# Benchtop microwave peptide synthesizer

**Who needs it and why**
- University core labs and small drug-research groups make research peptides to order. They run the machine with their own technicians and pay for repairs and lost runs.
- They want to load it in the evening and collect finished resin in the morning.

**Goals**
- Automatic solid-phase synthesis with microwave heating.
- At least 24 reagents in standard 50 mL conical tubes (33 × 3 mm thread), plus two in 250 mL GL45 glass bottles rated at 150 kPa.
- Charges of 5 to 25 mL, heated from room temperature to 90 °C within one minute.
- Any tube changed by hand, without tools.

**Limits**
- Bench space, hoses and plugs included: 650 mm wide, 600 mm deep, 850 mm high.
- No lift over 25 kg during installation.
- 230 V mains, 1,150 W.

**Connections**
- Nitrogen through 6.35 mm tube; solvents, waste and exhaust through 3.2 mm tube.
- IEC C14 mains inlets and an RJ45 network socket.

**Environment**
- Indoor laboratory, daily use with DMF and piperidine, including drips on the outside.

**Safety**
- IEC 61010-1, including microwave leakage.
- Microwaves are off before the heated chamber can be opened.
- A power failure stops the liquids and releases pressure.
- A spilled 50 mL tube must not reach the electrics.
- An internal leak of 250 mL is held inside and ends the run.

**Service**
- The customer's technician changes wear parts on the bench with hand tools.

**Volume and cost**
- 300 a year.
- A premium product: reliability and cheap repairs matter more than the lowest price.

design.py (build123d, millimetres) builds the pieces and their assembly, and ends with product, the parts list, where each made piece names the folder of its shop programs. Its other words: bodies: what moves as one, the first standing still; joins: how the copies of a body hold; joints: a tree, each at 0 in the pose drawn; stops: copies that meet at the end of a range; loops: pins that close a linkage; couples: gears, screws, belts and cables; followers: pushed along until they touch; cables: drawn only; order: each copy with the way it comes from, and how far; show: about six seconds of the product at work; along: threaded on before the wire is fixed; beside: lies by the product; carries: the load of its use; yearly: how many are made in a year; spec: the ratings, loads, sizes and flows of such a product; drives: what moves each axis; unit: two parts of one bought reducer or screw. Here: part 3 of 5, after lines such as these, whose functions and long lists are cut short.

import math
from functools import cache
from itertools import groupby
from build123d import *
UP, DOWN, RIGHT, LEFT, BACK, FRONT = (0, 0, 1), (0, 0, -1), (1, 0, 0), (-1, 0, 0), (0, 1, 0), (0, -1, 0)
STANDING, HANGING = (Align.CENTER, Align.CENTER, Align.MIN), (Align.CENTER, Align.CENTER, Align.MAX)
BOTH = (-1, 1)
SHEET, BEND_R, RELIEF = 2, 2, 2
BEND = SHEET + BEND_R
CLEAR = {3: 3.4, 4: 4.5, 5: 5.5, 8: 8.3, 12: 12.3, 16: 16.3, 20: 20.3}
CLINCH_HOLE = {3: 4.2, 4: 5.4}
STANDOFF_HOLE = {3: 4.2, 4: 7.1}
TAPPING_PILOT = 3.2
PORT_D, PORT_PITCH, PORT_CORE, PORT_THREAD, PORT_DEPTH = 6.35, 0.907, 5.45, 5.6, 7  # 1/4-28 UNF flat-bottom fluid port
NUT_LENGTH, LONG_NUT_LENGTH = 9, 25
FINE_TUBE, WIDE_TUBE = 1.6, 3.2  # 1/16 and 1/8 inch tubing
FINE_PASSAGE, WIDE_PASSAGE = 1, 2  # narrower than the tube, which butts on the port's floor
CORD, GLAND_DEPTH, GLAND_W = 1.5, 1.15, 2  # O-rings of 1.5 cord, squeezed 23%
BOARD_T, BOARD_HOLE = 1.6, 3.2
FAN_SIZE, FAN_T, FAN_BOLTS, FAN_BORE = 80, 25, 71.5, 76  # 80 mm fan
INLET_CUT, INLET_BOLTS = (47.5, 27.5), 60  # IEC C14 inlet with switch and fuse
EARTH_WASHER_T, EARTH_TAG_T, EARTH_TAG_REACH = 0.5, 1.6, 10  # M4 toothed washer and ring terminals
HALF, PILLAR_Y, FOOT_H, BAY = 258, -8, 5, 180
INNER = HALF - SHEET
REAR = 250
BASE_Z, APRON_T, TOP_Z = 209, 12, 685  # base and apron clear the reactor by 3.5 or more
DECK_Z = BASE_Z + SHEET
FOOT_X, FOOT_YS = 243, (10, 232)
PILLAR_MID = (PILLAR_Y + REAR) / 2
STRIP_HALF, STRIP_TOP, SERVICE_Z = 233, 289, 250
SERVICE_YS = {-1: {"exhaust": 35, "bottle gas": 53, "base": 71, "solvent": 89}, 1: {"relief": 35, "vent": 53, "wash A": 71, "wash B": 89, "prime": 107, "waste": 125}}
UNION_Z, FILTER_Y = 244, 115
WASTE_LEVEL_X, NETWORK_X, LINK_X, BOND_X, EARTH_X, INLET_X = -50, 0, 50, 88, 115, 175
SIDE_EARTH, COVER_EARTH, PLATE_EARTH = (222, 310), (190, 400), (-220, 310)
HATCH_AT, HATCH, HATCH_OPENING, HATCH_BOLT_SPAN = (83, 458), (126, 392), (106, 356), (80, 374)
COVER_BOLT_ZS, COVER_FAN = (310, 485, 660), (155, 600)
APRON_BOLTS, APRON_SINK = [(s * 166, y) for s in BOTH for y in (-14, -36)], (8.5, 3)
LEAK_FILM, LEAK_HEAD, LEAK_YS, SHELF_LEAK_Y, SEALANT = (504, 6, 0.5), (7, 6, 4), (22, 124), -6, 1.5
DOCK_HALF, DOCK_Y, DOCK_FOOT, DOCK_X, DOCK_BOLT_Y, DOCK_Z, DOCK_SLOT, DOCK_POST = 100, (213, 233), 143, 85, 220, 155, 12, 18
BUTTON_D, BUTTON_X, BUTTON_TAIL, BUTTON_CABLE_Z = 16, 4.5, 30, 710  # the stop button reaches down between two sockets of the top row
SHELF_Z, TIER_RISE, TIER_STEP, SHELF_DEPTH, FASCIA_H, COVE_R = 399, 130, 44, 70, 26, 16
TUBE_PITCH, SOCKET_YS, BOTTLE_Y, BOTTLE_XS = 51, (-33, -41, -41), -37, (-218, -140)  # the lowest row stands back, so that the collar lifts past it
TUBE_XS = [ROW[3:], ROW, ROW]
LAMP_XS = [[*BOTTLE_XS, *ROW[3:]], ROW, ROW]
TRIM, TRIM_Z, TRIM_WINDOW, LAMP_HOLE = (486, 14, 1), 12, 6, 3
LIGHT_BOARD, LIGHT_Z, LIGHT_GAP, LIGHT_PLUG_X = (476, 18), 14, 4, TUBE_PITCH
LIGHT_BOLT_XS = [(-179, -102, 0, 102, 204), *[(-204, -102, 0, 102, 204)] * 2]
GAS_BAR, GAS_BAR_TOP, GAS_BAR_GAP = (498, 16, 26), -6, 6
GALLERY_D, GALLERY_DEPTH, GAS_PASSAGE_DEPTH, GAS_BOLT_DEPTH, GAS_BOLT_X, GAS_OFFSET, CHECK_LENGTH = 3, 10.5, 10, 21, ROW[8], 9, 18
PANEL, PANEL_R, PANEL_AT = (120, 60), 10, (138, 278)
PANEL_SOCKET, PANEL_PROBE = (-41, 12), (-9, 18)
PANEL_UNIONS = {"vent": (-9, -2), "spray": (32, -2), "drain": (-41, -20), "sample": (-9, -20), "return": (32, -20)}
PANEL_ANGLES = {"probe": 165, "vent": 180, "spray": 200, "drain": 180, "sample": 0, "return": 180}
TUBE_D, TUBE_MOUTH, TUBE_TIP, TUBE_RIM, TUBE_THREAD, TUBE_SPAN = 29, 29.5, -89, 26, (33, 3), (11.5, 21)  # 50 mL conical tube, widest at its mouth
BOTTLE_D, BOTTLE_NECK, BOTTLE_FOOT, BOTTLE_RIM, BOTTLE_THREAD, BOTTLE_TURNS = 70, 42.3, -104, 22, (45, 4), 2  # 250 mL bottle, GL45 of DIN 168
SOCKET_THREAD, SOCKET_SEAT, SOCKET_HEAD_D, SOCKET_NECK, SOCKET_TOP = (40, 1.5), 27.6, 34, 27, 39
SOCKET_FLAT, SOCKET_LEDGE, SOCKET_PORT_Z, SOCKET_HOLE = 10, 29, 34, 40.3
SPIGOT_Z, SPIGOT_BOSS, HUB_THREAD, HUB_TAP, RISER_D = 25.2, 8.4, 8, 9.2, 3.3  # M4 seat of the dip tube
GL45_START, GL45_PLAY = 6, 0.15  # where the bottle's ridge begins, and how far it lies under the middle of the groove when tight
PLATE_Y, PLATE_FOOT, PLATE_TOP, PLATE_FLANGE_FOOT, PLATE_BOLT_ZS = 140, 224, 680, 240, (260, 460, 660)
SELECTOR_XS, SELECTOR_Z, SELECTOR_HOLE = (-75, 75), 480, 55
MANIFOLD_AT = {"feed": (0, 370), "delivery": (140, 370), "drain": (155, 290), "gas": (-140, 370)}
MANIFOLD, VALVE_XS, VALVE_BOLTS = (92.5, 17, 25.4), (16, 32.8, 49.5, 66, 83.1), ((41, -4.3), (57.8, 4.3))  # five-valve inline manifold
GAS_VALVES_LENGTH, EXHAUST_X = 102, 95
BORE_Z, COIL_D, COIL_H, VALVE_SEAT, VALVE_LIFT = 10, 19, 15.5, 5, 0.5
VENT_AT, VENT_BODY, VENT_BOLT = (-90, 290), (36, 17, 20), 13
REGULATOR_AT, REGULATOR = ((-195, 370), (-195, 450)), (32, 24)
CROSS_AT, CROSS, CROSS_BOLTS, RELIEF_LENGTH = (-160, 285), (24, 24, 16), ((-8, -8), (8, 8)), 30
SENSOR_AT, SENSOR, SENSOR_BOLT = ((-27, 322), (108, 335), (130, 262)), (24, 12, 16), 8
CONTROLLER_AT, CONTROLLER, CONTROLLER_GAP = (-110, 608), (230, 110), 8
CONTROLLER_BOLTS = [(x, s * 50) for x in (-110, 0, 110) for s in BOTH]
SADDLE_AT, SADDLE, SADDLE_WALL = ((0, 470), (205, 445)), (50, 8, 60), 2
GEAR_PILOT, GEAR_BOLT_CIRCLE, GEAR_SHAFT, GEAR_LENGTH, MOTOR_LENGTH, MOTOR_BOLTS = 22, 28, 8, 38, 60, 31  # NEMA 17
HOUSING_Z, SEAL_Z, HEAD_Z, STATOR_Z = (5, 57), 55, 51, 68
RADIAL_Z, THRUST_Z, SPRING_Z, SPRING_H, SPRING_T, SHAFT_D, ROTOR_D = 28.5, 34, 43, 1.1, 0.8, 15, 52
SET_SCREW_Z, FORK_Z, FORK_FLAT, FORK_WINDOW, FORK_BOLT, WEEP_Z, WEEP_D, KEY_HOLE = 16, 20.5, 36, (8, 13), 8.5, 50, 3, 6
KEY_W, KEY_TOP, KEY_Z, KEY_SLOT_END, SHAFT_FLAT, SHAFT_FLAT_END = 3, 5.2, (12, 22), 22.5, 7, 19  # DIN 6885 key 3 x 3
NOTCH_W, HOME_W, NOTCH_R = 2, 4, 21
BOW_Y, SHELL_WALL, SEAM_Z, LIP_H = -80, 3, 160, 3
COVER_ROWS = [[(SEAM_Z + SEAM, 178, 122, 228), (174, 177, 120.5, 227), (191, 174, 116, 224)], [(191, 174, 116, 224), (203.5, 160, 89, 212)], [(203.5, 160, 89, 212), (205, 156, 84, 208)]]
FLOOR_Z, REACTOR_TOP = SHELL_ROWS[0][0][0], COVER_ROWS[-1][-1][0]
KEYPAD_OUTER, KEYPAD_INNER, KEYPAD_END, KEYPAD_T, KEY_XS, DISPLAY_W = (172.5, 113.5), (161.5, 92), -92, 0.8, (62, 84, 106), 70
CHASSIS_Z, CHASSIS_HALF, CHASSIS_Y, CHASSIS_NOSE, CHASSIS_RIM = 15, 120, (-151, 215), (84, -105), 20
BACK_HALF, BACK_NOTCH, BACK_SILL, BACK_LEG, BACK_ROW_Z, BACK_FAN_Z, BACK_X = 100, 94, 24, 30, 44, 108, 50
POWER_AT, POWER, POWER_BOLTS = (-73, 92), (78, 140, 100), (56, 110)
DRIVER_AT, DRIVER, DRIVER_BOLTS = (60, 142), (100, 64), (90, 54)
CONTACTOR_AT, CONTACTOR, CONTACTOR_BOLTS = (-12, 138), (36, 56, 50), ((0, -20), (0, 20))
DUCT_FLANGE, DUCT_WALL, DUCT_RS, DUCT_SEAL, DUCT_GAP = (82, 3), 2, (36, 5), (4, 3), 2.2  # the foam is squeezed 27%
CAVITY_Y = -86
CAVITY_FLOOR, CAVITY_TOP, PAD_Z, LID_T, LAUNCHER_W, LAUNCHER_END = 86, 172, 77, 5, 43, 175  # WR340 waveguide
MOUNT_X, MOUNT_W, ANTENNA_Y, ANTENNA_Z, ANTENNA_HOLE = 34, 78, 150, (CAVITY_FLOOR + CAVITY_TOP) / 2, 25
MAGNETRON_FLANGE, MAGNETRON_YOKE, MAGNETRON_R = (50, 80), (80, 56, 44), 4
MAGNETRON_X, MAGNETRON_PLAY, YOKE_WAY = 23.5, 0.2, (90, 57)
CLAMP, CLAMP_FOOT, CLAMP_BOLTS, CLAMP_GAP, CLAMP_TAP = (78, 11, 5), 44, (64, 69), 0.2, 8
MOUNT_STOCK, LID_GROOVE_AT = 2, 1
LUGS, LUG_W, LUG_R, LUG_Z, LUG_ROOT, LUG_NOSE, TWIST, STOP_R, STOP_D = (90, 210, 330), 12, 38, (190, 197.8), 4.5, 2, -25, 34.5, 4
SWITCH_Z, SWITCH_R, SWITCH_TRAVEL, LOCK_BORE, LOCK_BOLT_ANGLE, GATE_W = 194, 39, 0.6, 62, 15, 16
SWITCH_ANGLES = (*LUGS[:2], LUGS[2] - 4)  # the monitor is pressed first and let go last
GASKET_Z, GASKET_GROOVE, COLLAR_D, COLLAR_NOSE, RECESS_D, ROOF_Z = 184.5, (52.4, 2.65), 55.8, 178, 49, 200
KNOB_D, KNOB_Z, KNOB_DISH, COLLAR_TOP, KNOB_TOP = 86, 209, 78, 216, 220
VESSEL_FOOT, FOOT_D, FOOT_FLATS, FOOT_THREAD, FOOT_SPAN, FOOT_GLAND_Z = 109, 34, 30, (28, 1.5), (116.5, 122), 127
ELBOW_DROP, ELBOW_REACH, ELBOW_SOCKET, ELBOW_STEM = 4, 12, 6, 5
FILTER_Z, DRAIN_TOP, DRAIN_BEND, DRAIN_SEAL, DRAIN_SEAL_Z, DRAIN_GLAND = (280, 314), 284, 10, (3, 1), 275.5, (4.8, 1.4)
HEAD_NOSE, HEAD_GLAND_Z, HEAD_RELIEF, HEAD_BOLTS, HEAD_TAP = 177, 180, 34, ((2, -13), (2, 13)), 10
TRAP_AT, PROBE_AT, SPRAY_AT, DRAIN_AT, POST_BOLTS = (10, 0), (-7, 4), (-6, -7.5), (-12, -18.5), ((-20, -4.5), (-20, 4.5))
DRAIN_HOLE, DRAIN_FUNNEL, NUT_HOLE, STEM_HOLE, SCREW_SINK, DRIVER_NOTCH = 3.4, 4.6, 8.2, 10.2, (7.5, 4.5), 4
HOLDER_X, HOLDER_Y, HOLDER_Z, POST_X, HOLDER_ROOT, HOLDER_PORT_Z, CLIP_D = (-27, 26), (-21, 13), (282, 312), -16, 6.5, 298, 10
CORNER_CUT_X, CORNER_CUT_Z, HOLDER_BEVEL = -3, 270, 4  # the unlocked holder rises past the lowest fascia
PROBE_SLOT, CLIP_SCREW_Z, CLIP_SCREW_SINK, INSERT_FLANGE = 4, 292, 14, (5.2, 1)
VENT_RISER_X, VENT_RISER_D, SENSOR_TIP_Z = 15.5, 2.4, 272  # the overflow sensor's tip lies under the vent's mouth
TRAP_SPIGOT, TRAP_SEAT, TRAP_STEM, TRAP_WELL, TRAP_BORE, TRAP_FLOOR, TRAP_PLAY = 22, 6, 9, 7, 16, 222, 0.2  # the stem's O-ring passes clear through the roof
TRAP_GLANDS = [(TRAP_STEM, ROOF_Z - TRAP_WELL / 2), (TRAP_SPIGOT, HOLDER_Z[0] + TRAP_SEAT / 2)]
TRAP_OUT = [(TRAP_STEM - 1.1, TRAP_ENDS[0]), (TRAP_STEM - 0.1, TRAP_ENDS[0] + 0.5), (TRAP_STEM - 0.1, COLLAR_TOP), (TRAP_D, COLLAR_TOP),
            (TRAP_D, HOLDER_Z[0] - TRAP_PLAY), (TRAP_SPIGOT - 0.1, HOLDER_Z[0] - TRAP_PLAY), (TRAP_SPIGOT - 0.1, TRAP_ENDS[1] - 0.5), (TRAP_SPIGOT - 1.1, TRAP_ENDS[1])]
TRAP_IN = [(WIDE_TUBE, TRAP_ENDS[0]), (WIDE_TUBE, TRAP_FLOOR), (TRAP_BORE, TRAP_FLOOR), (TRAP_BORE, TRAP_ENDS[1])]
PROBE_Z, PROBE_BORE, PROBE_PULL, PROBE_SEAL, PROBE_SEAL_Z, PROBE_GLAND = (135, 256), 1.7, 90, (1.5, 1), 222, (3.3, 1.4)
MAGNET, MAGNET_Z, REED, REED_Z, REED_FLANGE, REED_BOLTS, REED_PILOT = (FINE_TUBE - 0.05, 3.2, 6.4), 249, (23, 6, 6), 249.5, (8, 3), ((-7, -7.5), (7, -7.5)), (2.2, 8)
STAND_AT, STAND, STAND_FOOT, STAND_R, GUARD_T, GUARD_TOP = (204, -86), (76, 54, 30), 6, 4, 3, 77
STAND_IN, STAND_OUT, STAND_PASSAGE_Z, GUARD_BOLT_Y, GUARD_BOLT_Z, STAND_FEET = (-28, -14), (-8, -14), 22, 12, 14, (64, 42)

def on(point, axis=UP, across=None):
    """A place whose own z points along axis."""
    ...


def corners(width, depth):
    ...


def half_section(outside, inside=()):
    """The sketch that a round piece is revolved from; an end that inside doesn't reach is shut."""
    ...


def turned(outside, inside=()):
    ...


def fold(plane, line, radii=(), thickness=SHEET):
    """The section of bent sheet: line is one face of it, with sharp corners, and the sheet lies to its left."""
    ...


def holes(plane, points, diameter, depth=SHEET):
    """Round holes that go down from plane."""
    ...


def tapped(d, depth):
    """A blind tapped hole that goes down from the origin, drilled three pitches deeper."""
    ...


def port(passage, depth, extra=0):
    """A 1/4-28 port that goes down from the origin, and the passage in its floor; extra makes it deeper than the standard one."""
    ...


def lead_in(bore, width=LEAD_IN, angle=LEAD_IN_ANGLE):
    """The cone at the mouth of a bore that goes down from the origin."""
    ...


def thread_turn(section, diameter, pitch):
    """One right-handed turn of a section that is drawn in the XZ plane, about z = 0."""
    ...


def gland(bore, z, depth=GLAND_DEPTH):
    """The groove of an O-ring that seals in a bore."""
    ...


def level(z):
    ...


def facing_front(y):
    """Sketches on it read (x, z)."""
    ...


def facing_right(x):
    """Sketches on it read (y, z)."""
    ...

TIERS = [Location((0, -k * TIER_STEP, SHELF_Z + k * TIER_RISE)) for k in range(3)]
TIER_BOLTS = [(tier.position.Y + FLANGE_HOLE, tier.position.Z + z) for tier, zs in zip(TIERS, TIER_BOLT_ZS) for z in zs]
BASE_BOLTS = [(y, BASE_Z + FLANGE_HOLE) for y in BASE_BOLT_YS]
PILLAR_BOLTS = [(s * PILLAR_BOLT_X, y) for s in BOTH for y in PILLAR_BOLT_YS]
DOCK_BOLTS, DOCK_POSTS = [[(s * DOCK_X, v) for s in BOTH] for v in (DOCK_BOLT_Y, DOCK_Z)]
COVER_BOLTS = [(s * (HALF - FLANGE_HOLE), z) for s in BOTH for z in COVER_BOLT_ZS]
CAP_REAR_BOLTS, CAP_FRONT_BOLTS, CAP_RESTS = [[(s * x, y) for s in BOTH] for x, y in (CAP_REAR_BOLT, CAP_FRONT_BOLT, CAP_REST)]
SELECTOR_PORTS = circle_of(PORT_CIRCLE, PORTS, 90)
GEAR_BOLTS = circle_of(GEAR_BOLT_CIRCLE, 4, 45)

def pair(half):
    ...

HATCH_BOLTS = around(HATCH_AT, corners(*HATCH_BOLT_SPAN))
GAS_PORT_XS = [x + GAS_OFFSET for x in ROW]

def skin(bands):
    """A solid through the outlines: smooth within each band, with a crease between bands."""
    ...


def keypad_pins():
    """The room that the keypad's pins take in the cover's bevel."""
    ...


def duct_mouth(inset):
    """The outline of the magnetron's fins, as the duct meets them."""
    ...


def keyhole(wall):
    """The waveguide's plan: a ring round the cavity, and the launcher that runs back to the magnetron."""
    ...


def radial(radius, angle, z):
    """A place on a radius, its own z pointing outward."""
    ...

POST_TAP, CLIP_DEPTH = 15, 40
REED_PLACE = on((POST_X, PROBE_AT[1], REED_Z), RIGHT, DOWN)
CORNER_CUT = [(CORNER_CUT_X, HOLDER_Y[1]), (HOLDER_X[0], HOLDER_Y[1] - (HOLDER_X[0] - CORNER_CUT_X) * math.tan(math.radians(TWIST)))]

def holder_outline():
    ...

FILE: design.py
@cache
def make_holder():
    """The collar's handle: an upright with a block that caps the overflow trap and holds the drain filter; the probe is drawn out through the slot in its back."""
    with BuildPart() as holder:
        extrude(facing_front(HOLDER_Y[0]) * holder_outline(), amount=HOLDER_Y[1] - HOLDER_Y[0], dir=BACK)
        with BuildSketch(level(CORNER_CUT_Z)):
            Polygon(*CORNER_CUT[::-1], (HOLDER_X[0], HOLDER_Y[1]), align=None)
        extrude(amount=HOLDER_Z[1] - CORNER_CUT_Z, dir=UP, mode=Mode.SUBTRACT)
        chamfer([e for e in holder.edges().group_by(Axis.Z)[-1] if e.center().Y > 0], HOLDER_BEVEL)
        add(holes(level(HOLDER_Z[0] + TRAP_SEAT), [TRAP_AT], TRAP_SPIGOT, TRAP_SEAT), mode=Mode.SUBTRACT)
        with Locations(on((*TRAP_AT, HOLDER_Z[0]), DOWN)):
            add(lead_in(TRAP_SPIGOT), mode=Mode.SUBTRACT)
        add(holes(Plane(REED_PLACE), REED_BOLTS, *REED_PILOT), mode=Mode.SUBTRACT)
        add(holes(level(HOLDER_Z[1]), [DRAIN_AT], CLIP_D + 0.1, CLIP_DEPTH), mode=Mode.SUBTRACT)
        for d, depth in ((CLEAR[4], CLIP_SCREW_SINK), (4, HOLDER_Y[1] - DRAIN_AT[1])):
            add(holes(facing_front(HOLDER_Y[1] - depth), [(DRAIN_AT[0], CLIP_SCREW_Z)], d, depth), mode=Mode.SUBTRACT)
        with Locations((PROBE_AT[0], PROBE_AT[1] - PROBE_SLOT / 2, HOLDER_Z[1])):
            Box(PROBE_SLOT, HOLDER_Y[1], CLIP_DEPTH, align=(Align.CENTER, Align.MIN, Align.MAX), mode=Mode.SUBTRACT)
        with Locations((*TRAP_AT, HOLDER_Z[1])):
            add(port(WIDE_TUBE, HOLDER_Z[1] - HOLDER_Z[0]), mode=Mode.SUBTRACT)
        add(holes(level(HOLDER_PORT_Z + 1), [(VENT_RISER_X, 0)], VENT_RISER_D, HOLDER_PORT_Z + 1 - HOLDER_Z[0]), mode=Mode.SUBTRACT)
        with Locations(on((HOLDER_X[1], 0, HOLDER_PORT_Z), RIGHT)):
            add(port(WIDE_PASSAGE, HOLDER_X[1] - VENT_RISER_X), mode=Mode.SUBTRACT)
        with Locations(*[on((x, y, COLLAR_TOP), DOWN) for x, y in POST_BOLTS]):
            add(tapped(4, POST_TAP), mode=Mode.SUBTRACT)
    return holder.part


@cache
def make_overflow_trap():
    """It stands shut in between collar and holder; its stem reaches down into the head, and each end has an O-ring."""
    with BuildPart() as trap:
        revolve(half_section(TRAP_OUT, TRAP_IN))
        add([gland(*seat) for seat in TRAP_GLANDS], mode=Mode.SUBTRACT)
    return trap.part


# ================================================================ waste filter stand
STAND_TOP, STAND_PASSAGE, GUARD_PILOT, STAND_TAP = STAND_FOOT + STAND[2], 4, 13, 9.5
STAND_CROSS = STAND[0] / 2 + STAND_OUT[0] + 2
STAND_PLUG = on((-STAND[0] / 2, STAND_IN[1], STAND_PASSAGE_Z), LEFT)


@cache
def make_stand_block():
    with BuildPart() as block:
        with BuildSketch(level(STAND_FOOT)):
            RectangleRounded(*STAND[:2], STAND_R)
        extrude(amount=STAND[2])
        with Locations((*STAND_IN, STAND_TOP), (*STAND_OUT, STAND_TOP)):
            add(port(WIDE_PASSAGE, STAND_TOP - STAND_PASSAGE_Z), mode=Mode.SUBTRACT)
        with Locations(STAND_PLUG):
            add(port(STAND_PASSAGE, STAND_CROSS), mode=Mode.SUBTRACT)
        add(holes(facing_right(STAND[0] / 2), [(s * GUARD_BOLT_Y, GUARD_BOLT_Z) for s in BOTH], TAPPING_PILOT, GUARD_PILOT), mode=Mode.SUBTRACT)
        with Locations(*[on((x, y, STAND_FOOT), DOWN) for x, y in corners(*STAND_FEET)]):
            add(tapped(4, STAND_TAP), mode=Mode.SUBTRACT)
    return block.part


@cache
def make_splash_guard():
    x, y = STAND[0] / 2, STAND[1] / 2 + 0.3
    with BuildPart() as guard:
        section = fold(level(STAND_FOOT), [(STAND_R - x, y), (x, y), (x, -y), (STAND_R - x, -y)], [STAND_R] * 2, GUARD_T)
        extrude(section, amount=GUARD_TOP - STAND_FOOT, dir=UP)
        add(holes(facing_right(x + GUARD_T), [(s * GUARD_BOLT_Y, GUARD_BOLT_Z) for s in BOTH], CLEAR[4], GUARD_T), mode=Mode.SUBTRACT)
    return guard.part


# ================================================================ circuit boards
def bare_board(size, bolts):
    with BuildPart() as board:
        with BuildSketch():
            Rectangle(*size)
            with Locations(*bolts):
                Circle(BOARD_HOLE / 2, mode=Mode.SUBTRACT)
        extrude(amount=BOARD_T)
    return board.part


@cache
def make_controller_board():
    return bare_board(CONTROLLER, CONTROLLER_BOLTS)


@cache
def make_reactor_board():
    return bare_board(DRIVER, corners(*DRIVER_BOLTS))


@cache
def make_lower_light_board():
    return bare_board(LIGHT_BOARD, [(-x, 0) for x in LIGHT_BOLT_XS[0]])


@cache
def make_upper_light_board():
    return bare_board(LIGHT_BOARD, [(-x, 0) for x in LIGHT_BOLT_XS[1]])


# ================================================================ standard parts
def with_socket(profile, across, depth):
    with BuildPart() as screw:
        revolve(half_section(profile))
        with BuildSketch(level(profile[-1][1])):
            RegularPolygon(across / 2, 6, major_radius=False)
        extrude(amount=-depth, mode=Mode.SUBTRACT)
    return screw.part


def shank(d, length):
    return [(0.77 * d, -length), (d, 0.12 * d - length), (d, 0)]


@cache
def button_screw(d, length):
    """ISO 7380"""
    return with_socket([*shank(d, length), (1.9 * d, 0), (1.9 * d, 0.08 * d), (1.5 * d, 0.35 * d), (0.8 * d, 0.55 * d)], 0.62 * d, 0.33 * d)


@cache
def cap_screw(d, length):
    """ISO 4762"""
    return with_socket([*shank(d, length), (1.5 * d + 1, 0), (1.5 * d + 1, 0.9 * d), (1.4 * d + 0.8, d)], 0.8 * d, 0.55 * d)


@cache
def countersunk_screw(d, length):
    """ISO 10642"""
    return with_socket([*shank(d, length)[:2], (d, -0.62 * d), (2.24 * d, 0)], 0.62 * d, 0.44 * d)


@cache
def set_screw(d, length):
    """ISO 4026"""
    return with_socket(shank(d, length), d / 2, d / 2)


@cache
def tapping_screw(length, d=4.2):
    k = d / 4.2
    return with_socket([(0.8 * k, -length), (d, 3.4 * k - length), (d, 0), (8 * k, 0), (8 * k, 2 * k), (5.2 * k, 3.5 * k)], 3 * k, 1.9 * k)


@cache
def clinch_nut(d):
    body, height = {3: (6.3, 1.5), 4: (7.9, 2)}[d]
    return turned([(CLINCH_HOLE[d], -0.9), (CLINCH_HOLE[d], 0), (body, 0), (body, height)], [(d, -0.9), (d, height)])


@cache
def ring(bore, outside, low, high):
    return turned([(outside, low), (outside, high)], [(bore, low), (bore, high)] if bore else ())


def standoff(d, length):
    return ring(d, STANDOFF_HOLE[d], 0, length)


@cache
def hex_nut(d, across, height):
    with BuildPart() as nut:
        with BuildSketch():
            RegularPolygon(across / 2, 6, major_radius=False)
            Circle(d / 2, mode=Mode.SUBTRACT)
        extrude(amount=height)
    return nut.part


@cache
def make_nylon_nut():
    """ISO 10511 M4"""
    with BuildPart() as nut:
        add([hex_nut(4, 7, 3.2), ring(4, 6.2, 3.2, 5)])
    return nut.part


LOCK_NUT_SPAN, LOCK_NUT_D, LOCK_NUT_SLOT = (2, 8), 46, (4, 1.5)


@cache
def make_lock_nut():
    """Round, so that it turns beside the light board; its counterbore clears the run-out of the socket's thread."""
    with BuildPart() as nut:
        add(ring(SOCKET_THREAD[0], LOCK_NUT_D, 0, LOCK_NUT_SPAN[1]))
        Cylinder(SOCKET_HOLE / 2, LOCK_NUT_SPAN[0], align=STANDING, mode=Mode.SUBTRACT)
        with PolarLocations(LOCK_NUT_D / 2, 4, 45):
            Box(2 * LOCK_NUT_SLOT[1], LOCK_NUT_SLOT[0], LOCK_NUT_SPAN[1], align=STANDING, mode=Mode.SUBTRACT)
    return nut.part


@cache
def o_ring(bore, cord):
    with BuildPart() as seal:
        Torus((bore + cord) / 2, cord / 2)
    return seal.part


def gland_ring(bore, z, depth=GLAND_DEPTH):
    """An O-ring as it lies in its gland."""
    return Location((0, 0, z)) * o_ring(int(2 * (bore - 2 * depth)) / 2, CORD)


@cache
def make_collar_gasket():
    """Hollow, and squeezed 10%: the collar turns with 0.5 N m and lifts with 20 N."""
    with BuildPart() as gasket:
        with Locations((0, 0, GASKET_Z)):
            for radius, mode in ((1, Mode.ADD), (0.5, Mode.SUBTRACT)):
                Torus(GASKET_GROOVE[0] / 2 + 1, radius, mode=mode)
    return gasket.part


@cache
def make_lid_gasket():
    way = (level(CAVITY_TOP + GLAND_DEPTH / 2) * keyhole(LID_GROOVE_AT + GLAND_W / 2)).wire()
    with BuildPart() as cord:
        with BuildSketch(Plane(way @ 0, z_dir=way % 0)):
            Circle(CORD / 2)
        sweep(path=way)
    return cord.part


@cache
def make_duct_seal():
    with BuildPart() as seal:
        extrude(duct_mouth(0), amount=DUCT_SEAL[1])
        extrude(duct_mouth(DUCT_SEAL[0]), amount=DUCT_SEAL[1], mode=Mode.SUBTRACT)
    return seal.part


@cache
def make_sealant():
    """A bead in the corner between a shelf's end and the side."""
    with BuildPart() as bead:
        with BuildSketch(Plane.XZ):
            Polygon((0, 0), (0, SEALANT), (-SEALANT, 0), align=None)
        extrude(amount=(SHELF_DEPTH - BEND - BEND_R) / 2, both=True)
    return bead.part


@cache
def make_saddle():
    with BuildPart() as saddle:
        with BuildSketch(Plane.XZ):
            with Locations((0, SADDLE[2] / 2)):
                RectangleRounded(SADDLE[0], SADDLE[2], 2 * SADDLE_WALL)
                RectangleRounded(SADDLE[0] - 2 * SADDLE_WALL, SADDLE[2] - 2 * SADDLE_WALL, SADDLE_WALL, mode=Mode.SUBTRACT)
        extrude(amount=SADDLE[1] / 2, both=True)
    return saddle.part


@cache
def grommet(hole, bore):
    return turned([(hole + 1.2, -SHEET - 2), (hole + 1.2, -SHEET), (hole, -SHEET), (hole, 0), (hole + 4, 0), (hole + 4, 2)], [(bore, -SHEET - 2), (bore, 2)])


@cache
def stud_foot(d, height, stud):
    return turned([(d - 3, -height), (d, -height / 2), (d, 0), (4, 0), (4, stud)])


SPACER_H, SPACER_STUD = PAD_Z - CHASSIS_Z - SHEET, 8


@cache
def make_spacer():
    with BuildPart() as spacer:
        with BuildSketch():
            RegularPolygon(5, 6, major_radius=False)
        extrude(amount=SPACER_H)
        with Locations((0, 0, SPACER_H)):
            Cylinder(2.5, SPACER_STUD, align=STANDING)
        Cylinder(2.5, 12, align=STANDING, mode=Mode.SUBTRACT)
    return spacer.part


# ================================================================ bought fluid parts
FITTING_TIP = [(5, -PORT_DEPTH), (5, -4), (PORT_D, -4)]
UNION_OUT, UNION_IN, SOCKET_PLUG, SOCKET_TAIL, FILTER_TAIL, CARTRIDGE_TOP, SENSOR_TOP, GAUGE_LENGTH = 12, 16, 22, 18, 36, 58, 15, 26


@cache
def fitting(*body, bore=WIDE_TUBE):
    """Anything that screws into a fluid port: its ferrule seals on the port's floor."""
    return turned([*FITTING_TIP, (PORT_D, 0.5), *body], [(bore, -PORT_DEPTH), (bore, body[-1][1])] if bore else ())


def check_valve(bore):
    return fitting((9, 0.5), (9, 12), (7, 13), (7, CHECK_LENGTH), bore=bore)

def tube_nut(bore, length=NUT_LENGTH):
    return fitting((8, 0.5), (8, length), bore=bore)


@cache
def make_probe_nut():
    with BuildPart() as nut:
        add(tube_nut(PROBE_BORE, LONG_NUT_LENGTH))
        with Locations((0, 0, PROBE_SEAL_Z - ROOF_Z)):
            Cylinder(PROBE_GLAND[0] / 2, PROBE_GLAND[1], mode=Mode.SUBTRACT)
    return nut.part


@cache
def make_riser_nut():
    """The drain riser plugs into its O-ring, through a funnel."""
    with BuildPart() as nut:
        add(tube_nut(DRAIN_HOLE))
        with Locations((0, 0, FILTER_Z[0] - DRAIN_SEAL_Z)):
            Cylinder(DRAIN_GLAND[0] / 2, DRAIN_GLAND[1], mode=Mode.SUBTRACT)
        with Locations((0, 0, NUT_LENGTH)):
            add(lead_in(DRAIN_HOLE, 1.4), mode=Mode.SUBTRACT)
    return nut.part


@cache
def make_drain_elbow():
    """The swivel elbow's stud, which turns with the vessel."""
    low, high = 1, 2 * ELBOW_DROP - 1
    with BuildPart() as stud:
        add(fitting((8, 0.5), (8, low), (ELBOW_STEM, low), (ELBOW_STEM, high), (8, high), (8, high + 1.5), bore=0))
        add([ring(0, WIDE_PASSAGE, -PORT_DEPTH, ELBOW_DROP), holes(facing_right(ELBOW_STEM), [(0, ELBOW_DROP)], WIDE_PASSAGE, 2 * ELBOW_STEM)], mode=Mode.SUBTRACT)
    return stud.part


@cache
def make_drain_swivel():
    """The swivel elbow's arm, which the riser keeps from turning."""
    height = 2 * ELBOW_DROP - 2.1
    with BuildPart() as arm:
        with Locations((0, 0, ELBOW_DROP)):
            Cylinder(4.5, height)
        with Locations(on((0, 0, ELBOW_DROP), RIGHT)):
            Cylinder(height / 2 - 0.1, ELBOW_REACH, align=STANDING)
        for d, depth in ((WIDE_TUBE, ELBOW_SOCKET), (WIDE_PASSAGE, ELBOW_REACH)):
            add(holes(facing_right(ELBOW_REACH), [(0, ELBOW_DROP)], d, depth), mode=Mode.SUBTRACT)
        add(ring(0, ELBOW_STEM + 0.1, 0, 2 * ELBOW_DROP), mode=Mode.SUBTRACT)
    return arm.part


@cache
def make_drain_riser():
    """A length of tube that stays on the vessel: it rises through the collar's roof and plugs into the drain filter, and is drawn out of both as the vessel comes off."""
    out, low = math.hypot(*DRAIN_AT), VESSEL_FOOT - ELBOW_DROP
    with BuildPart() as riser:
        with BuildLine(Plane.XZ) as way:
            FilletPolyline((ELBOW_REACH - ELBOW_SOCKET, low), (out, low), (out, DRAIN_TOP), radius=DRAIN_BEND)
        with BuildSketch(level(DRAIN_TOP)):
            with Locations((out, 0)):
                Circle(WIDE_TUBE / 2)
                Circle(FINE_TUBE / 2, mode=Mode.SUBTRACT)
        sweep(path=way.line)
        chamfer(riser.edges().group_by(Axis.Z)[-1].sort_by(SortBy.LENGTH)[-1], 0.5)
    return riser.part


@cache
def make_overflow_sensor():
    with BuildPart() as sensor:
        add(fitting((9, 0.5), (9, 10), (6, SENSOR_TOP), bore=0))
        tip = SENSOR_TIP_Z - HOLDER_Z[1]
        revolve(half_section([(0.5, tip), (3, tip + 1.5), (3, -PORT_DEPTH)]))
    return sensor.part


@cache
def make_port_plug():
    return with_socket([*FITTING_TIP, (PORT_D, 0)], 3, 3)


@cache
def make_reagent_tube():
    wall = 1.2
    outside = [(4, TUBE_TIP), (TUBE_D, TUBE_TIP + 15), (TUBE_MOUTH, TUBE_SPAN[0]), (TUBE_THREAD[0], TUBE_SPAN[0]),
               (TUBE_THREAD[0], TUBE_SPAN[1]), (TUBE_MOUTH, TUBE_SPAN[1]), (TUBE_MOUTH, TUBE_RIM)]
    return turned(outside, [(3, TUBE_TIP + wall), (TUBE_D - 2 * wall, TUBE_TIP + 15.5), (TUBE_MOUTH - 2 * wall, TUBE_RIM)])


SHOULDER_Z, BOTTLE_COLLAR_D = -11, 46


@cache
def make_bottle():
    with BuildPart() as bottle:
        for wall, mode in ((0, Mode.ADD), (2.5, Mode.SUBTRACT)):
            with Locations((0, 0, BOTTLE_FOOT + wall)):
                body = Cylinder(BOTTLE_D / 2 - wall, SHOULDER_Z - BOTTLE_FOOT - 2 * wall, align=STANDING, mode=Mode.PRIVATE)
            body = body.fillet(17 - wall, [body.edges().sort_by(Axis.Z)[-1]])
            add(body.fillet(8 - wall, [body.edges().sort_by(Axis.Z)[0]]), mode=mode)
        revolve(half_section([(BOTTLE_NECK, SHOULDER_Z - 1), (BOTTLE_NECK, BOTTLE_RIM)]))
        with BuildSketch(Plane.XZ, mode=Mode.PRIVATE) as ridge:
            with Locations((BOTTLE_NECK / 2, 0)):
                Circle((BOTTLE_THREAD[0] - BOTTLE_NECK) / 2)
        for lead in range(BOTTLE_TURNS):
            with Locations((0, 0, GL45_START - GL45_PLAY + lead * BOTTLE_THREAD[1])):
                add(thread_turn(ridge.sketch, BOTTLE_NECK, BOTTLE_THREAD[1]))
        with Locations((0, 0, BOTTLE_RIM)):
            Cylinder(17, BOTTLE_RIM - SHOULDER_Z + 4, align=HANGING, mode=Mode.SUBTRACT)
    return bottle.part


@cache
def dip_tube(floor, seat):
    """Its hub screws into the socket, and its porous filter reaches down to the floor; it bends aside as a tube or bottle is drawn off."""
    tip, top = floor + 6, seat + HUB_THREAD
    hub = [(WIDE_TUBE, seat - 5), (7, seat - 5), (7, seat), (WIDE_TUBE, seat), (WIDE_TUBE, seat + 1), (4, seat + 1), (4, top)]
    return turned([(6, tip), (6, tip + 10), (WIDE_TUBE, tip + 10), *hub], [(FINE_TUBE, tip), (FINE_TUBE, top)])


@cache
def bulkhead(d, front, tail, bore=0):
    """A panel fitting: its thread goes down through the panel, front stands on it."""
    profile = [(d - 1.5, -tail), (d - 1.5, -12), (d, -12), (d, 0), *front]
    return turned(profile, [(bore, -tail), (bore, front[-1][1])] if bore else ())


def make_union():
    return bulkhead(8, ((12, 0), (12, 4), (9, 4), (9, UNION_OUT)), UNION_IN, WIDE_TUBE)


ARM, ARM_LENGTH = on((0, 0, 8), RIGHT), 12


@cache
def panel_elbow(arm_d, bore=0):
    """A bulkhead fitting whose line leaves along the panel."""
    with BuildPart() as elbow:
        add(bulkhead(8, ((12, 0), (12, 4), (9, 4), (9, UNION_OUT)), UNION_IN))
        add(ARM * ring(0, arm_d, 0, ARM_LENGTH))
        if bore:
            add([ring(0, bore, -UNION_IN, ARM.position.Z + bore), ARM * ring(0, bore, 0, ARM_LENGTH)], mode=Mode.SUBTRACT)
    return elbow.part


def make_round_socket():
    return bulkhead(12, ((20, 0), (20, 8), (16, 8), (16, 16), (9, SOCKET_PLUG)), SOCKET_TAIL)


def make_stop_button():
    return bulkhead(BUTTON_D, ((24, 0), (24, 3), (17, 3), (17, 10), (29, 12), (29, 22), (25, 24)), BUTTON_TAIL)


FILTER_PORT = on((0, 0, -FILTER_TAIL), DOWN)


@cache
def make_gas_filter():
    """6.35 mm tube pushes in outside; inside it has a fluid port."""
    with BuildPart() as inlet:
        add(bulkhead(20, ((26, 0), (26, 4), (14, 4), (14, UNION_OUT)), FILTER_TAIL))
        add([holes(level(UNION_OUT), [(0, 0)], 6.35, 16), FILTER_PORT * port(WIDE_PASSAGE, FILTER_TAIL)], mode=Mode.SUBTRACT)
    return inlet.part


@cache
def make_network_socket():
    with BuildPart() as socket:
        add(bulkhead(20, ((26, 0), (26, 8)), FILTER_TAIL))
        with Locations((0, 0, 8)):
            Box(11.9, 8.5, 14, align=HANGING, mode=Mode.SUBTRACT)  # RJ45
    return socket.part


def valve_seat(x, side):
    return on((x, side * VALVE_SEAT, BORE_Z), (0, side, 0))


VALVE_SEATS = [valve_seat(x, 1 if k % 2 else -1) for k, x in enumerate(VALVE_XS)]
VALVE_PORTS = [Location((x, 0, MANIFOLD[2])) for x in VALVE_XS]
COMMON_PORT, EXHAUST_PORT = on((0, 0, BORE_Z), LEFT), Location((EXHAUST_X, 0, MANIFOLD[2]))
VENT_PORTS = [Location((x, 0, VENT_BODY[2])) for x in (-6, 3)]
COIL_FOOT, LEAD_STUB = MANIFOLD[1] / 2 - VALVE_SEAT, 12


def valve_room():
    return turned([(FINE_TUBE, -VALVE_SEAT), (FINE_TUBE, 0), (8, 0), (8, 3), (4.1, 3), (4.1, 4.5), (7.1, 4.5), (7.1, 13 + VALVE_LIFT)])


@cache
def make_armature():
    return turned([(7, 0), (7, 2), (4, 2), (4, 5), (7, 5), (7, 13)])


@cache
def make_valve_manifold(length=MANIFOLD[0]):
    with BuildPart() as manifold:
        Box(length, *MANIFOLD[1:], align=(Align.MIN, Align.CENTER, Align.MIN))
        with Locations(*VALVE_SEATS):
            add(ring(0, COIL_D, COIL_FOOT, COIL_FOOT + COIL_H))
            add(valve_room(), mode=Mode.SUBTRACT)
        with Locations(*[seat * Location((0, 3.5 * (-1 if k % 2 else 1), 0)) for k, seat in enumerate(VALVE_SEATS)]):
            add(ring(0, 1.4, -VALVE_SEAT, 2), mode=Mode.SUBTRACT)
        with Locations(*VALVE_PORTS):
            add(port(FINE_TUBE, MANIFOLD[2] - BORE_Z - 3), mode=Mode.SUBTRACT)
        with Locations(COMMON_PORT):
            add(port(2.4, VALVE_XS[-1] + 2), mode=Mode.SUBTRACT)
        with Locations(on((VALVE_XS[-1], MANIFOLD[1] / 2, BORE_Z), BACK)):
            Cylinder(3.5, LEAD_STUB - MANIFOLD[1] / 2, align=STANDING)
        with Locations(*VALVE_BOLTS):
            Hole(CLEAR[3] / 2)
    return manifold.part


@cache
def make_gas_valve_manifold():
    """Without power each of its valves joins its outlet to the exhaust."""
    with BuildPart() as manifold:
        add(make_valve_manifold(GAS_VALVES_LENGTH))
        with Locations(EXHAUST_PORT):
            add(port(WIDE_PASSAGE, MANIFOLD[2] - BORE_Z), mode=Mode.SUBTRACT)
    return manifold.part


CROSS_PORTS = {name: on((x * CROSS[0] / 2, y * CROSS[1] / 2, BORE_Z), (x, y, 0)) for name, x, y in (("valve", 1, 0), ("sensor", 0, 1), ("relief", -1, 0), ("vessel", 0, -1))}


@cache
def make_vent_cross():
    with BuildPart() as cross:
        Box(*CROSS, align=STANDING)
        with Locations(*CROSS_PORTS.values()):
            add(port(WIDE_PASSAGE, CROSS[0] / 2 + 1), mode=Mode.SUBTRACT)
        add(holes(level(8), CROSS_BOLTS, 3, 8), mode=Mode.SUBTRACT)
    return cross.part


@cache
def make_vent_valve():
    with BuildPart() as valve:
        Box(*VENT_BODY, align=STANDING)
        with Locations(valve_seat(0, 1)):
            add(ring(0, COIL_D, COIL_FOOT, COIL_FOOT + COIL_H))
            add(valve_room(), mode=Mode.SUBTRACT)
        with Locations(*VENT_PORTS):
            add(port(FINE_TUBE, VENT_BODY[2] - BORE_Z), mode=Mode.SUBTRACT)
        with Locations(on((1, 0, BORE_Z), LEFT), on((3, -1, BORE_Z), BACK)):
            Cylinder(0.7, 7.5, align=STANDING, mode=Mode.SUBTRACT)
        add(holes(level(8), pair(VENT_BOLT), 3, 8), mode=Mode.SUBTRACT)
    return valve.part


REGULATOR_PORTS = {name: on((x * REGULATOR[0] / 2, y * REGULATOR[0] / 2, BORE_Z), (x, y, 0)) for name, x, y in (("in", 0, -1), ("out", 1, 0), ("top", 0, 1), ("side", -1, 0))}
REGULATOR_PORTS["gauge"] = Location((0, 0, REGULATOR[1]))


@cache
def make_regulator():
    with BuildPart() as regulator:
        with BuildSketch():
            RectangleRounded(REGULATOR[0], REGULATOR[0], 5)
        extrude(amount=REGULATOR[1])
        revolve(half_section([(15, -32), (18, -30), (18, -12), (20, -12), (20, 0)]))
        with Locations(*REGULATOR_PORTS.values()):
            add(port(WIDE_PASSAGE, 17), mode=Mode.SUBTRACT)
    return regulator.part


@cache
def make_liquid_sensor():
    with BuildPart() as sensor:
        Box(*SENSOR, align=STANDING)
        add(holes(facing_front(-SENSOR[1] / 2), [(0, BORE_Z)], WIDE_TUBE + 0.2, SENSOR[1]), mode=Mode.SUBTRACT)
        add(holes(level(8), pair(SENSOR_BOLT), 3, 8), mode=Mode.SUBTRACT)
    return sensor.part


RISER_PORT = on((0, 0, FILTER_Z[0]), DOWN)


@cache
def make_drain_filter():
    low, high = FILTER_Z
    with BuildPart() as strainer:
        revolve(half_section([(CLIP_D, low), (CLIP_D, 302), (8, 303), (8, high)], [(WIDE_TUBE, high - 10), (WIDE_TUBE, high)]))
        add(RISER_PORT * port(WIDE_PASSAGE, high - low), mode=Mode.SUBTRACT)
    return strainer.part


def flanged_insert(tip):
    """A length of 1/8 inch tube, shut at its tip and flanged at its top."""
    top, d = ROOF_Z - PORT_DEPTH, WIDE_TUBE - 0.05
    flange_d, under = INSERT_FLANGE[0], top - INSERT_FLANGE[1]
    return turned([(2, tip), (d, tip + 1), (d, under), (flange_d, under), (flange_d, top)], [(PROBE_BORE, tip + 2), (PROBE_BORE, top)])


@cache
def make_probe_well():
    return flanged_insert(PROBE_Z[0] - 2)


@cache
def make_spray_head():
    with BuildPart() as head:
        add(flanged_insert(HEAD_NOSE - 4))
        add(holes(facing_right(3), [(0, HEAD_NOSE - 1.4)], 0.8, 6), mode=Mode.SUBTRACT)
    return head.part


# ================================================================ bought drive parts
MOTOR_Z, GEAR_TIP = -GEAR_LENGTH - MOTOR_LENGTH, 24
MOTOR_LEAD, FORK_LEAD = (0, 24, MOTOR_Z + 10), (0, FORK_FLAT + 8, FORK_Z)


def nema_17(z):
    with BuildSketch(level(z)) as face:
        Rectangle(42, 42)
        Circle(26.5, mode=Mode.INTERSECT)
    return face.sketch


@cache
def make_gearbox():
    with BuildPart() as case:
        revolve(half_section([(36, -GEAR_LENGTH), (36, 0), (GEAR_PILOT, 0), (GEAR_PILOT, 2)]))
        extrude(nema_17(-GEAR_LENGTH), amount=7)
        revolve(half_section([(GEAR_PILOT, -GEAR_LENGTH), (GEAR_PILOT, -35), (30, -35), (30, -12), (GEAR_SHAFT + 0.1, -12), (GEAR_SHAFT + 0.1, 2)]), mode=Mode.SUBTRACT)
        add(holes(level(0), GEAR_BOLTS, 3, 8), mode=Mode.SUBTRACT)
        add(holes(level(7 - GEAR_LENGTH), corners(MOTOR_BOLTS, MOTOR_BOLTS), 3, 7), mode=Mode.SUBTRACT)
    return case.part


@cache
def make_gearbox_output():
    with BuildPart() as output:
        revolve(half_section([(29.8, -20), (29.8, -12.1), (GEAR_SHAFT, -12.1), (GEAR_SHAFT, GEAR_TIP - 0.5), (GEAR_SHAFT - 1, GEAR_TIP)]))
        with Locations((0, KEY_TOP, KEY_Z[0])):
            Box(KEY_W - 0.03, KEY_W, KEY_Z[1] - KEY_Z[0], align=(Align.CENTER, Align.MAX, Align.MIN))
    return output.part


@cache
def make_stepper():
    with BuildPart() as stator:
        extrude(nema_17(MOTOR_Z), amount=MOTOR_LENGTH)
        add(ring(0, GEAR_PILOT, -GEAR_LENGTH, 2 - GEAR_LENGTH))
        with Locations(MOTOR_LEAD):
            Box(14, 4, 8, align=(Align.CENTER, Align.MAX, Align.CENTER))
        revolve(half_section([(5.1, MOTOR_Z + 2), (5.1, MOTOR_Z + 7), (25.4, MOTOR_Z + 7), (25.4, -GEAR_LENGTH - 7), (5.1, -GEAR_LENGTH - 7), (5.1, 2 - GEAR_LENGTH)]), mode=Mode.SUBTRACT)
        add(holes(level(-GEAR_LENGTH), corners(MOTOR_BOLTS, MOTOR_BOLTS), CLEAR[3], MOTOR_LENGTH), mode=Mode.SUBTRACT)
    return stator.part


@cache
def make_stepper_rotor():
    return turned([(5, MOTOR_Z + 2.1), (5, MOTOR_Z + 7.1), (25, MOTOR_Z + 7.1), (25, -GEAR_LENGTH - 7.1), (5, -GEAR_LENGTH - 7.1), (5, -22)])


@cache
def make_disc_spring():
    """As fitted; 1.85 high when free. The pair stands rim to rim and presses the rotor with 675 N, which is 1 MPa on its lands."""
    with BuildPart() as spring:
        with BuildSketch(Plane.XZ):
            Polygon((8.15, 0), (15.75, SPRING_H - SPRING_T), (15.75, SPRING_H), (8.15, SPRING_T), align=None)
        revolve()
    return spring.part


@cache
def make_fork_sensor():
    with BuildPart() as fork:
        with Locations((0, FORK_FLAT, FORK_Z)):
            Box(24, 2, 11, align=(Align.CENTER, Align.MIN, Align.CENTER))
            Box(6, 8, 9, align=(Align.CENTER, Align.MIN, Align.CENTER))
            Box(6, FORK_FLAT - NOTCH_R, 11, align=(Align.CENTER, Align.MAX, Align.CENTER))
        with Locations((0, ROTOR_D / 2 + 2, FORK_Z)):
            Box(6, 10, 3, align=(Align.CENTER, Align.MAX, Align.CENTER), mode=Mode.SUBTRACT)
        add(holes(facing_front(FORK_FLAT), [(s * FORK_BOLT, FORK_Z) for s in BOTH], BOARD_HOLE), mode=Mode.SUBTRACT)
    return fork.part


# ================================================================ bought electric parts
FAN_LEAD, INLET_DEPTH, SWITCH_END = (0, -FAN_SIZE / 2, FAN_T / 2), 28, 26


@cache
def make_fan():
    with BuildPart() as frame:
        with BuildSketch():
            RectangleRounded(FAN_SIZE, FAN_SIZE, 4)
            Circle(FAN_BORE / 2, mode=Mode.SUBTRACT)
            with Locations(*corners(FAN_BOLTS, FAN_BOLTS)):
                Circle(CLEAR[4] / 2, mode=Mode.SUBTRACT)
        extrude(amount=FAN_T)
        for angle in (0, 90):
            Box(FAN_BORE + 1, 3, 3, rotation=(0, 0, angle), align=STANDING)
        revolve(half_section([(32, 0), (32, 3), (24, 3), (24, 18)], [(3.1, 1), (3.1, 18)]))
    return frame.part


@cache
def make_impeller():
    with BuildPart() as impeller:
        with BuildSketch(facing_right(14)):
            with Locations((0, 13)):
                Rectangle(20, 1.2, rotation=50)
        blade = extrude(amount=22, mode=Mode.PRIVATE)
        revolve(half_section([(33, 4), (33, 22)]))
        with PolarLocations(0, 7):
            add(blade)
        add(ring(0, 24.4, 4, 18.1), mode=Mode.SUBTRACT)
        add(ring(0, 3, 1.1, 19))
    return impeller.part


@cache
def make_mains_inlet():
    with BuildPart() as inlet:
        with BuildSketch():
            RectangleRounded(INLET_BOLTS + 9, INLET_CUT[1] + 4, 3)
            with Locations(*pair(INLET_BOLTS / 2)):
                Circle(CLEAR[3] / 2, mode=Mode.SUBTRACT)
        extrude(amount=3)
        with BuildSketch():
            RectangleRounded(INLET_CUT[0] - 0.5, INLET_CUT[1] - 0.5, 1)
        extrude(amount=-INLET_DEPTH)
        with Locations((-11, 0, 3)):
            Box(17, 24, 17, align=HANGING, mode=Mode.SUBTRACT)
        with Locations((-13, -7, -14), (-13, 7, -14), (-9, 0, -14)):
            Box(4, 2, 14, align=STANDING)
        with Locations((16, 0, 3)):
            Box(10, 19, 4, align=STANDING)
    return inlet.part


@cache
def cased_unit(size, bolts, d, depth=8):
    """A unit in a case, with tapped holes in its floor."""
    with BuildPart() as unit:
        with BuildSketch():
            RectangleRounded(*size[:2], 2)
        extrude(amount=size[2])
        add(holes(level(depth), bolts, d, depth), mode=Mode.SUBTRACT)
    return unit.part


CUT_OUT, FILAMENT = on((0, 34, 36), BACK), on((0, -32, 63), FRONT)


@cache
def make_earth_tag():
    with BuildPart() as tag:
        with BuildSketch():
            Circle(4.5)
            Rectangle(5, EARTH_TAG_REACH + 2, align=(Align.CENTER, Align.MIN))
            Circle(4.3 / 2, mode=Mode.SUBTRACT)
        extrude(amount=EARTH_TAG_T)
    return tag.part


@cache
def make_magnetron():
    with BuildPart() as magnetron:
        with BuildSketch():
            RectangleRounded(*MAGNETRON_FLANGE, MAGNETRON_R)
        extrude(amount=SHEET)
        with Locations((0, 0, SHEET)):
            Box(*MAGNETRON_YOKE, align=STANDING)
        with Locations(*[(0, 0, z) for z in range(8, 42, 4)]):
            Box(80, 52, 3, mode=Mode.SUBTRACT)
        revolve(half_section([(12, -28), (16, -24), (16, 0), (36, 0), (36, 46)]))
        with Locations((0, 0, 46)):
            Box(60, 56, 34, align=STANDING)
        with Locations(CUT_OUT, FILAMENT):
            Cylinder(8, 7, align=HANGING)
    return magnetron.part


@cache
def make_reed_switch():
    with BuildPart() as switch:
        Box(*REED, align=STANDING)
        with Locations((0, -REED[1] / 2)):
            Box(REED[0], *REED_FLANGE, align=(Align.CENTER, Align.MAX, Align.MIN))
        with Locations(*REED_BOLTS):
            Hole(BOARD_HOLE / 2)
    return switch.part


@cache
def make_leak_sensor():
    """A self-adhesive film, with its electronics in a head at the left end."""
    with BuildPart() as sensor:
        Box(*LEAK_FILM, align=STANDING)
        with Locations((-LEAK_FILM[0] / 2, 0)):
            Box(*LEAK_HEAD, align=(Align.MIN, Align.CENTER, Align.MIN))
    return sensor.part


@cache
def make_interlock():
    return turned([(5, 0), (5, 12), (8, 12), (8, SWITCH_END)], [(3.1, 0), (3.1, 6)])


@cache
def make_interlock_plunger():
    with BuildPart() as plunger:
        with Locations((0, 0, LUG_R - SWITCH_R + 1.5)):
            Sphere(1.5)
            Cylinder(1.5, 5, align=STANDING)
    return plunger.part


@cache
def make_keypad():
    """A crescent on the cover's bevel, with a display between two rows of keys; the pins on its back are pressed into the cover."""
    with BuildSketch(level(SEAM_Z)) as crescent:
        with Locations((0, BOW_Y)):
            Ellipse(*KEYPAD_OUTER)
            Ellipse(*KEYPAD_INNER, mode=Mode.SUBTRACT)
        with Locations((0, KEYPAD_END)):
            Rectangle(2 * HALF, HALF, align=(Align.CENTER, Align.MIN), mode=Mode.SUBTRACT)
        fillet(crescent.vertices().group_by(Axis.Y)[-1], 4)
    half, bow = [(a + b) / 2 for a, b in zip(KEYPAD_OUTER, KEYPAD_INNER)]
    with BuildSketch(level(SEAM_Z)) as keys:
        with Locations(*[(s * x, BOW_Y - bow * math.sqrt(1 - (x / half) ** 2)) for s in BOTH for x in KEY_XS]):
            Circle(5.5)
        with Locations((0, BOW_Y - bow + 1)):
            RectangleRounded(DISPLAY_W, 12, 3)
    with BuildPart() as keypad:
        for sketch, low, high in ((crescent.sketch, 0, KEYPAD_T), (keys.sketch, KEYPAD_T / 2, 2 * KEYPAD_T)):
            with BuildPart():
                extrude(sketch, amount=REACTOR_TOP - SEAM_Z, dir=UP)
                add(skin([[(z + high, *rest) for z, *rest in COVER_ROWS[1]]]), mode=Mode.INTERSECT)
                add(skin([[(z + low, *rest) for z, *rest in COVER_ROWS[1]]]), mode=Mode.SUBTRACT)
        with BuildPart():
            add(keypad_pins())
            add(skin([[(z + KEYPAD_T / 2, *rest) for z, *rest in COVER_ROWS[1]]]), mode=Mode.INTERSECT)
    return keypad.part


# ================================================================ where everything sits
def wet(point):
    """On the valve plate's front."""
    return on((point[0], PLATE_Y, point[1]), FRONT)


def dry(point):
    """On the valve plate's back."""
    return on((point[0], PLATE_Y + SHEET, point[1]), BACK, LEFT)


def panel(point):
    return on((PANEL_AT[0] + point[0], -SHEET, PANEL_AT[1] + point[1]), FRONT)


def service(x):
    return on((x, REAR, SERVICE_Z), BACK, LEFT)


def reactor_back(x, z=BACK_ROW_Z):
    return on((x, CHASSIS_Y[1], z), BACK, LEFT)


def each(places, points, z=0, way=UP):
    """Every point of every place."""
    return [place * on((x, y, z), way) for place in places for x, y in points]


def behind(places, depth):
    """On the far side of a wall, turned round."""
    return [place * on((0, 0, -depth), DOWN) for place in places]


def through_sides(points):
    return [on((s * HALF, y, z), (s, 0, 0)) for s in BOTH for y, z in points]


HERE = Location()
TOP_SHELF_Z = TIERS[-1].position.Z
AXIS = Location((0, CAVITY_Y, 0))
STAND_PLACE = Location((*STAND_AT, 0))
SELECTORS = [wet((x, SELECTOR_Z)) for x in SELECTOR_XS]
MANIFOLDS = {name: wet(at) for name, at in MANIFOLD_AT.items()}
REGULATORS = [wet(at) for at in REGULATOR_AT]
VENT_CROSS = {name: wet(CROSS_AT) * place for name, place in CROSS_PORTS.items()}
TUBES = [tier * Location((x, y, 0)) for tier, xs, y in zip(TIERS, TUBE_XS, SOCKET_YS) for x in xs]
BOTTLES = [TIERS[0] * Location((x, BOTTLE_Y, 0)) for x in BOTTLE_XS]
STATIONS = BOTTLES + TUBES
GAS_BARS = [tier * Location((0, GAS_BAR_GAP + GAS_BAR[1] / 2, GAS_BAR_TOP)) for tier in TIERS]
GAS_PORTS = each(GAS_BARS, [(x, 0) for x in GAS_PORT_XS])
GAS_OUTLETS = GAS_PORTS[:1] + GAS_PORTS[2:]
LIGHT_BOARDS = [tier * on((0, LIGHT_GAP - SHELF_DEPTH, LIGHT_Z), BACK, LEFT) for tier in TIERS]
LIGHT_POSTS = [tier * on((x, -SHELF_DEPTH, LIGHT_Z), BACK) for tier, xs in zip(TIERS, LIGHT_BOLT_XS) for x in xs]
GAS_POSTS = [tier * on((s * GAS_BOLT_X, 0, GAS_BAR_TOP - GAS_BOLT_DEPTH), BACK) for tier in TIERS for s in BOTH]
CONTROLLER_PLACE = dry(CONTROLLER_AT) * Location((0, 0, CONTROLLER_GAP - SHEET))
DRIVER_PLACE = Location((*DRIVER_AT, CHASSIS_Z + CONTROLLER_GAP))
MAGNETRON_PLACE = AXIS * on((MAGNETRON_X, ANTENNA_Y, ANTENNA_Z), RIGHT)
CLAMPS = [MAGNETRON_PLACE * Location((0, s * CLAMP_BOLTS[1] / 2, SHEET)) for s in BOTH]
POWER_PLACE, CONTACTOR_PLACE = [Location((*at, CHASSIS_Z + SHEET)) for at in (POWER_AT, CONTACTOR_AT)]
TRAY_SENSORS = [Location((0, y, DECK_Z)) for y in LEAK_YS]
SHELF_SENSORS = [tier * Location((0, SHELF_LEAK_Y, SHEET)) for tier in TIERS]
INLETS = [service(INLET_X), reactor_back(-BACK_X)]
EARTHS = behind([service(EARTH_X), reactor_back(0), service(BOND_X), *through_sides([SIDE_EARTH]), on((COVER_EARTH[0], REAR, COVER_EARTH[1]), BACK, LEFT),
                 wet(PLATE_EARTH)], 0)
FANS = [on((COVER_FAN[0], REAR - SHEET, COVER_FAN[1]), FRONT), *[on((s * BACK_X, CHASSIS_Y[1] - SHEET, BACK_FAN_Z), FRONT) for s in BOTH]]
DUCT_PLACE = FANS[2] * Location((0, 0, FAN_T))
SWITCHES = [AXIS * radial(SWITCH_R, a, SWITCH_Z) for a in SWITCH_ANGLES]
ELBOWS = {name: panel(at) * Location((0, 0, 0), PANEL_ANGLES[name]) for name, at in {**PANEL_UNIONS, "probe": PANEL_PROBE}.items()}
PANEL_PLACES = [ELBOWS[name] for name in PANEL_UNIONS]
SERVICES = {name: on((s * HALF, y, UNION_Z), (s, 0, 0)) for s in BOTH for name, y in SERVICE_YS[s].items()}
GAS_INLET = on((-HALF, FILTER_Y, UNION_Z), LEFT)
ROUND_SOCKETS = [panel(PANEL_SOCKET), service(LINK_X), reactor_back(BACK_X), service(WASTE_LEVEL_X)]
FEET = [Location((s * FOOT_X, y, FOOT_H)) for s in BOTH for y in FOOT_YS]
HOLDER_PORT = AXIS * on((HOLDER_X[1], 0, HOLDER_PORT_Z), RIGHT)
ELBOW_PLACE, SPRAY_PORT = AXIS * on((0, 0, VESSEL_FOOT), DOWN, (*DRAIN_AT, 0)), AXIS * Location((*SPRAY_AT, ROOF_Z))
OVERFLOW_PORT = AXIS * Location((*TRAP_AT, HOLDER_Z[1]))
DRAIN_PLACE, RISER_PLACE = AXIS * Location(DRAIN_AT), AXIS * on((0, 0, 0), UP, (*DRAIN_AT, 0))

# Each selector serves its half of the rack; the ports are counted from the top, tier by tier. The lowest port leads the wash straight out to waste.
PORT_TABLE, WASH_PORT, SPARE_PORT = [(6, 7, 9, 10, 11), (5, 4, 3, 13, 12), (2, 1, 0, 15, 14)], 8, 11


def selector_port(k, number=None):
    return SELECTORS[k] * Location((*((0, 0) if number is None else SELECTOR_PORTS[number]), STATOR_Z))


def valve_port(name, k=None):
    return MANIFOLDS[name] * (COMMON_PORT if k is None else VALVE_PORTS[k])


DOSE_PORTS = [selector_port(side, number) for k in range(3) for side in (0, 1)
              for number in PORT_TABLE[k][:sum((x > 0) == side for x in LAMP_XS[k])]]

SPARE_VALVES, GUARDED_VALVES = [("delivery", 0), ("delivery", 1), ("drain", 2), ("drain", 3)], [("gas", 4), ("drain", 1)]
LIQUID_MANIFOLDS = [place for name, place in MANIFOLDS.items() if name != "gas"]

PLACES = {
    "Pillar": [Location((s * BAY, PILLAR_MID, 0), 90 - 90 * s) for s in BOTH],
    "Pillar nut": each(FEET, [(0, 0)], 2 * SHEET),
    "Pillar stud": each([HERE], PILLAR_BOLTS, DECK_Z, DOWN),
    "Pillar stud nut": each([HERE], PILLAR_BOLTS, BASE_Z - SHEET, DOWN),
    "Foot": FEET,
    "Base nut": [*behind(through_sides(BASE_BOLTS), 2 * SHEET), *each([HERE], APRON_BOLTS, BASE_Z, DOWN)],
    "Base screw": through_sides(BASE_BOLTS),
    "Apron screw": each([HERE], APRON_BOLTS, DECK_Z + APRON_T - APRON_SINK[1]),
    "Dock nut": each([HERE], DOCK_BOLTS, BASE_Z - SHEET, DOWN),
    "Dock screw": each([HERE], DOCK_BOLTS, DECK_Z) + [on((x, DOCK_Y[1], z), BACK) for x, z in DOCK_POSTS],
    "Dock standoff": [on((x, CHASSIS_Y[1] - SHEET, z), BACK) for x, z in DOCK_POSTS],
    "Leak sensor": TRAY_SENSORS + SHELF_SENSORS,
    "Shelf sealant": [tier * Location((s * INNER, -(SHELF_DEPTH - BEND + BEND_R) / 2, SHEET), 90 - 90 * s) for tier in TIERS for s in BOTH],
    "Side nut": [on((x, REAR - BEND, z), FRONT) for x, z in COVER_BOLTS],
    "Hatch": through_sides([HATCH_AT]),
    "Hatch nut": behind(through_sides(HATCH_BOLTS), SHEET),
    "Hatch screw": each(through_sides(HATCH_BOLTS), [(0, 0)], SHEET),
    "Rear cover screw": [on((x, REAR, z), BACK) for x, z in COVER_BOLTS],
    "Cap screw": each([HERE], CAP_REAR_BOLTS, TOP_Z - SHEET, DOWN),
    "Cap spacer": each([HERE], CAP_FRONT_BOLTS, TOP_SHELF_Z + SHEET),
    "Cap front screw": each([HERE], CAP_FRONT_BOLTS, TOP_SHELF_Z, DOWN),
    "Upper tier": TIERS[1:],
    "Tier nut": behind(through_sides(TIER_BOLTS), 2 * SHEET),
    "Tier screw": through_sides(TIER_BOLTS),

    "Lower strip": [TIERS[0] * on((0, -SHELF_DEPTH, TRIM_Z), FRONT)],
    "Upper strip": [tier * on((0, -SHELF_DEPTH, TRIM_Z), FRONT) for tier in TIERS[1:]],
    "Lower light board": LIGHT_BOARDS[:1],
    "Upper light board": LIGHT_BOARDS[1:],
    "Light standoff": LIGHT_POSTS,
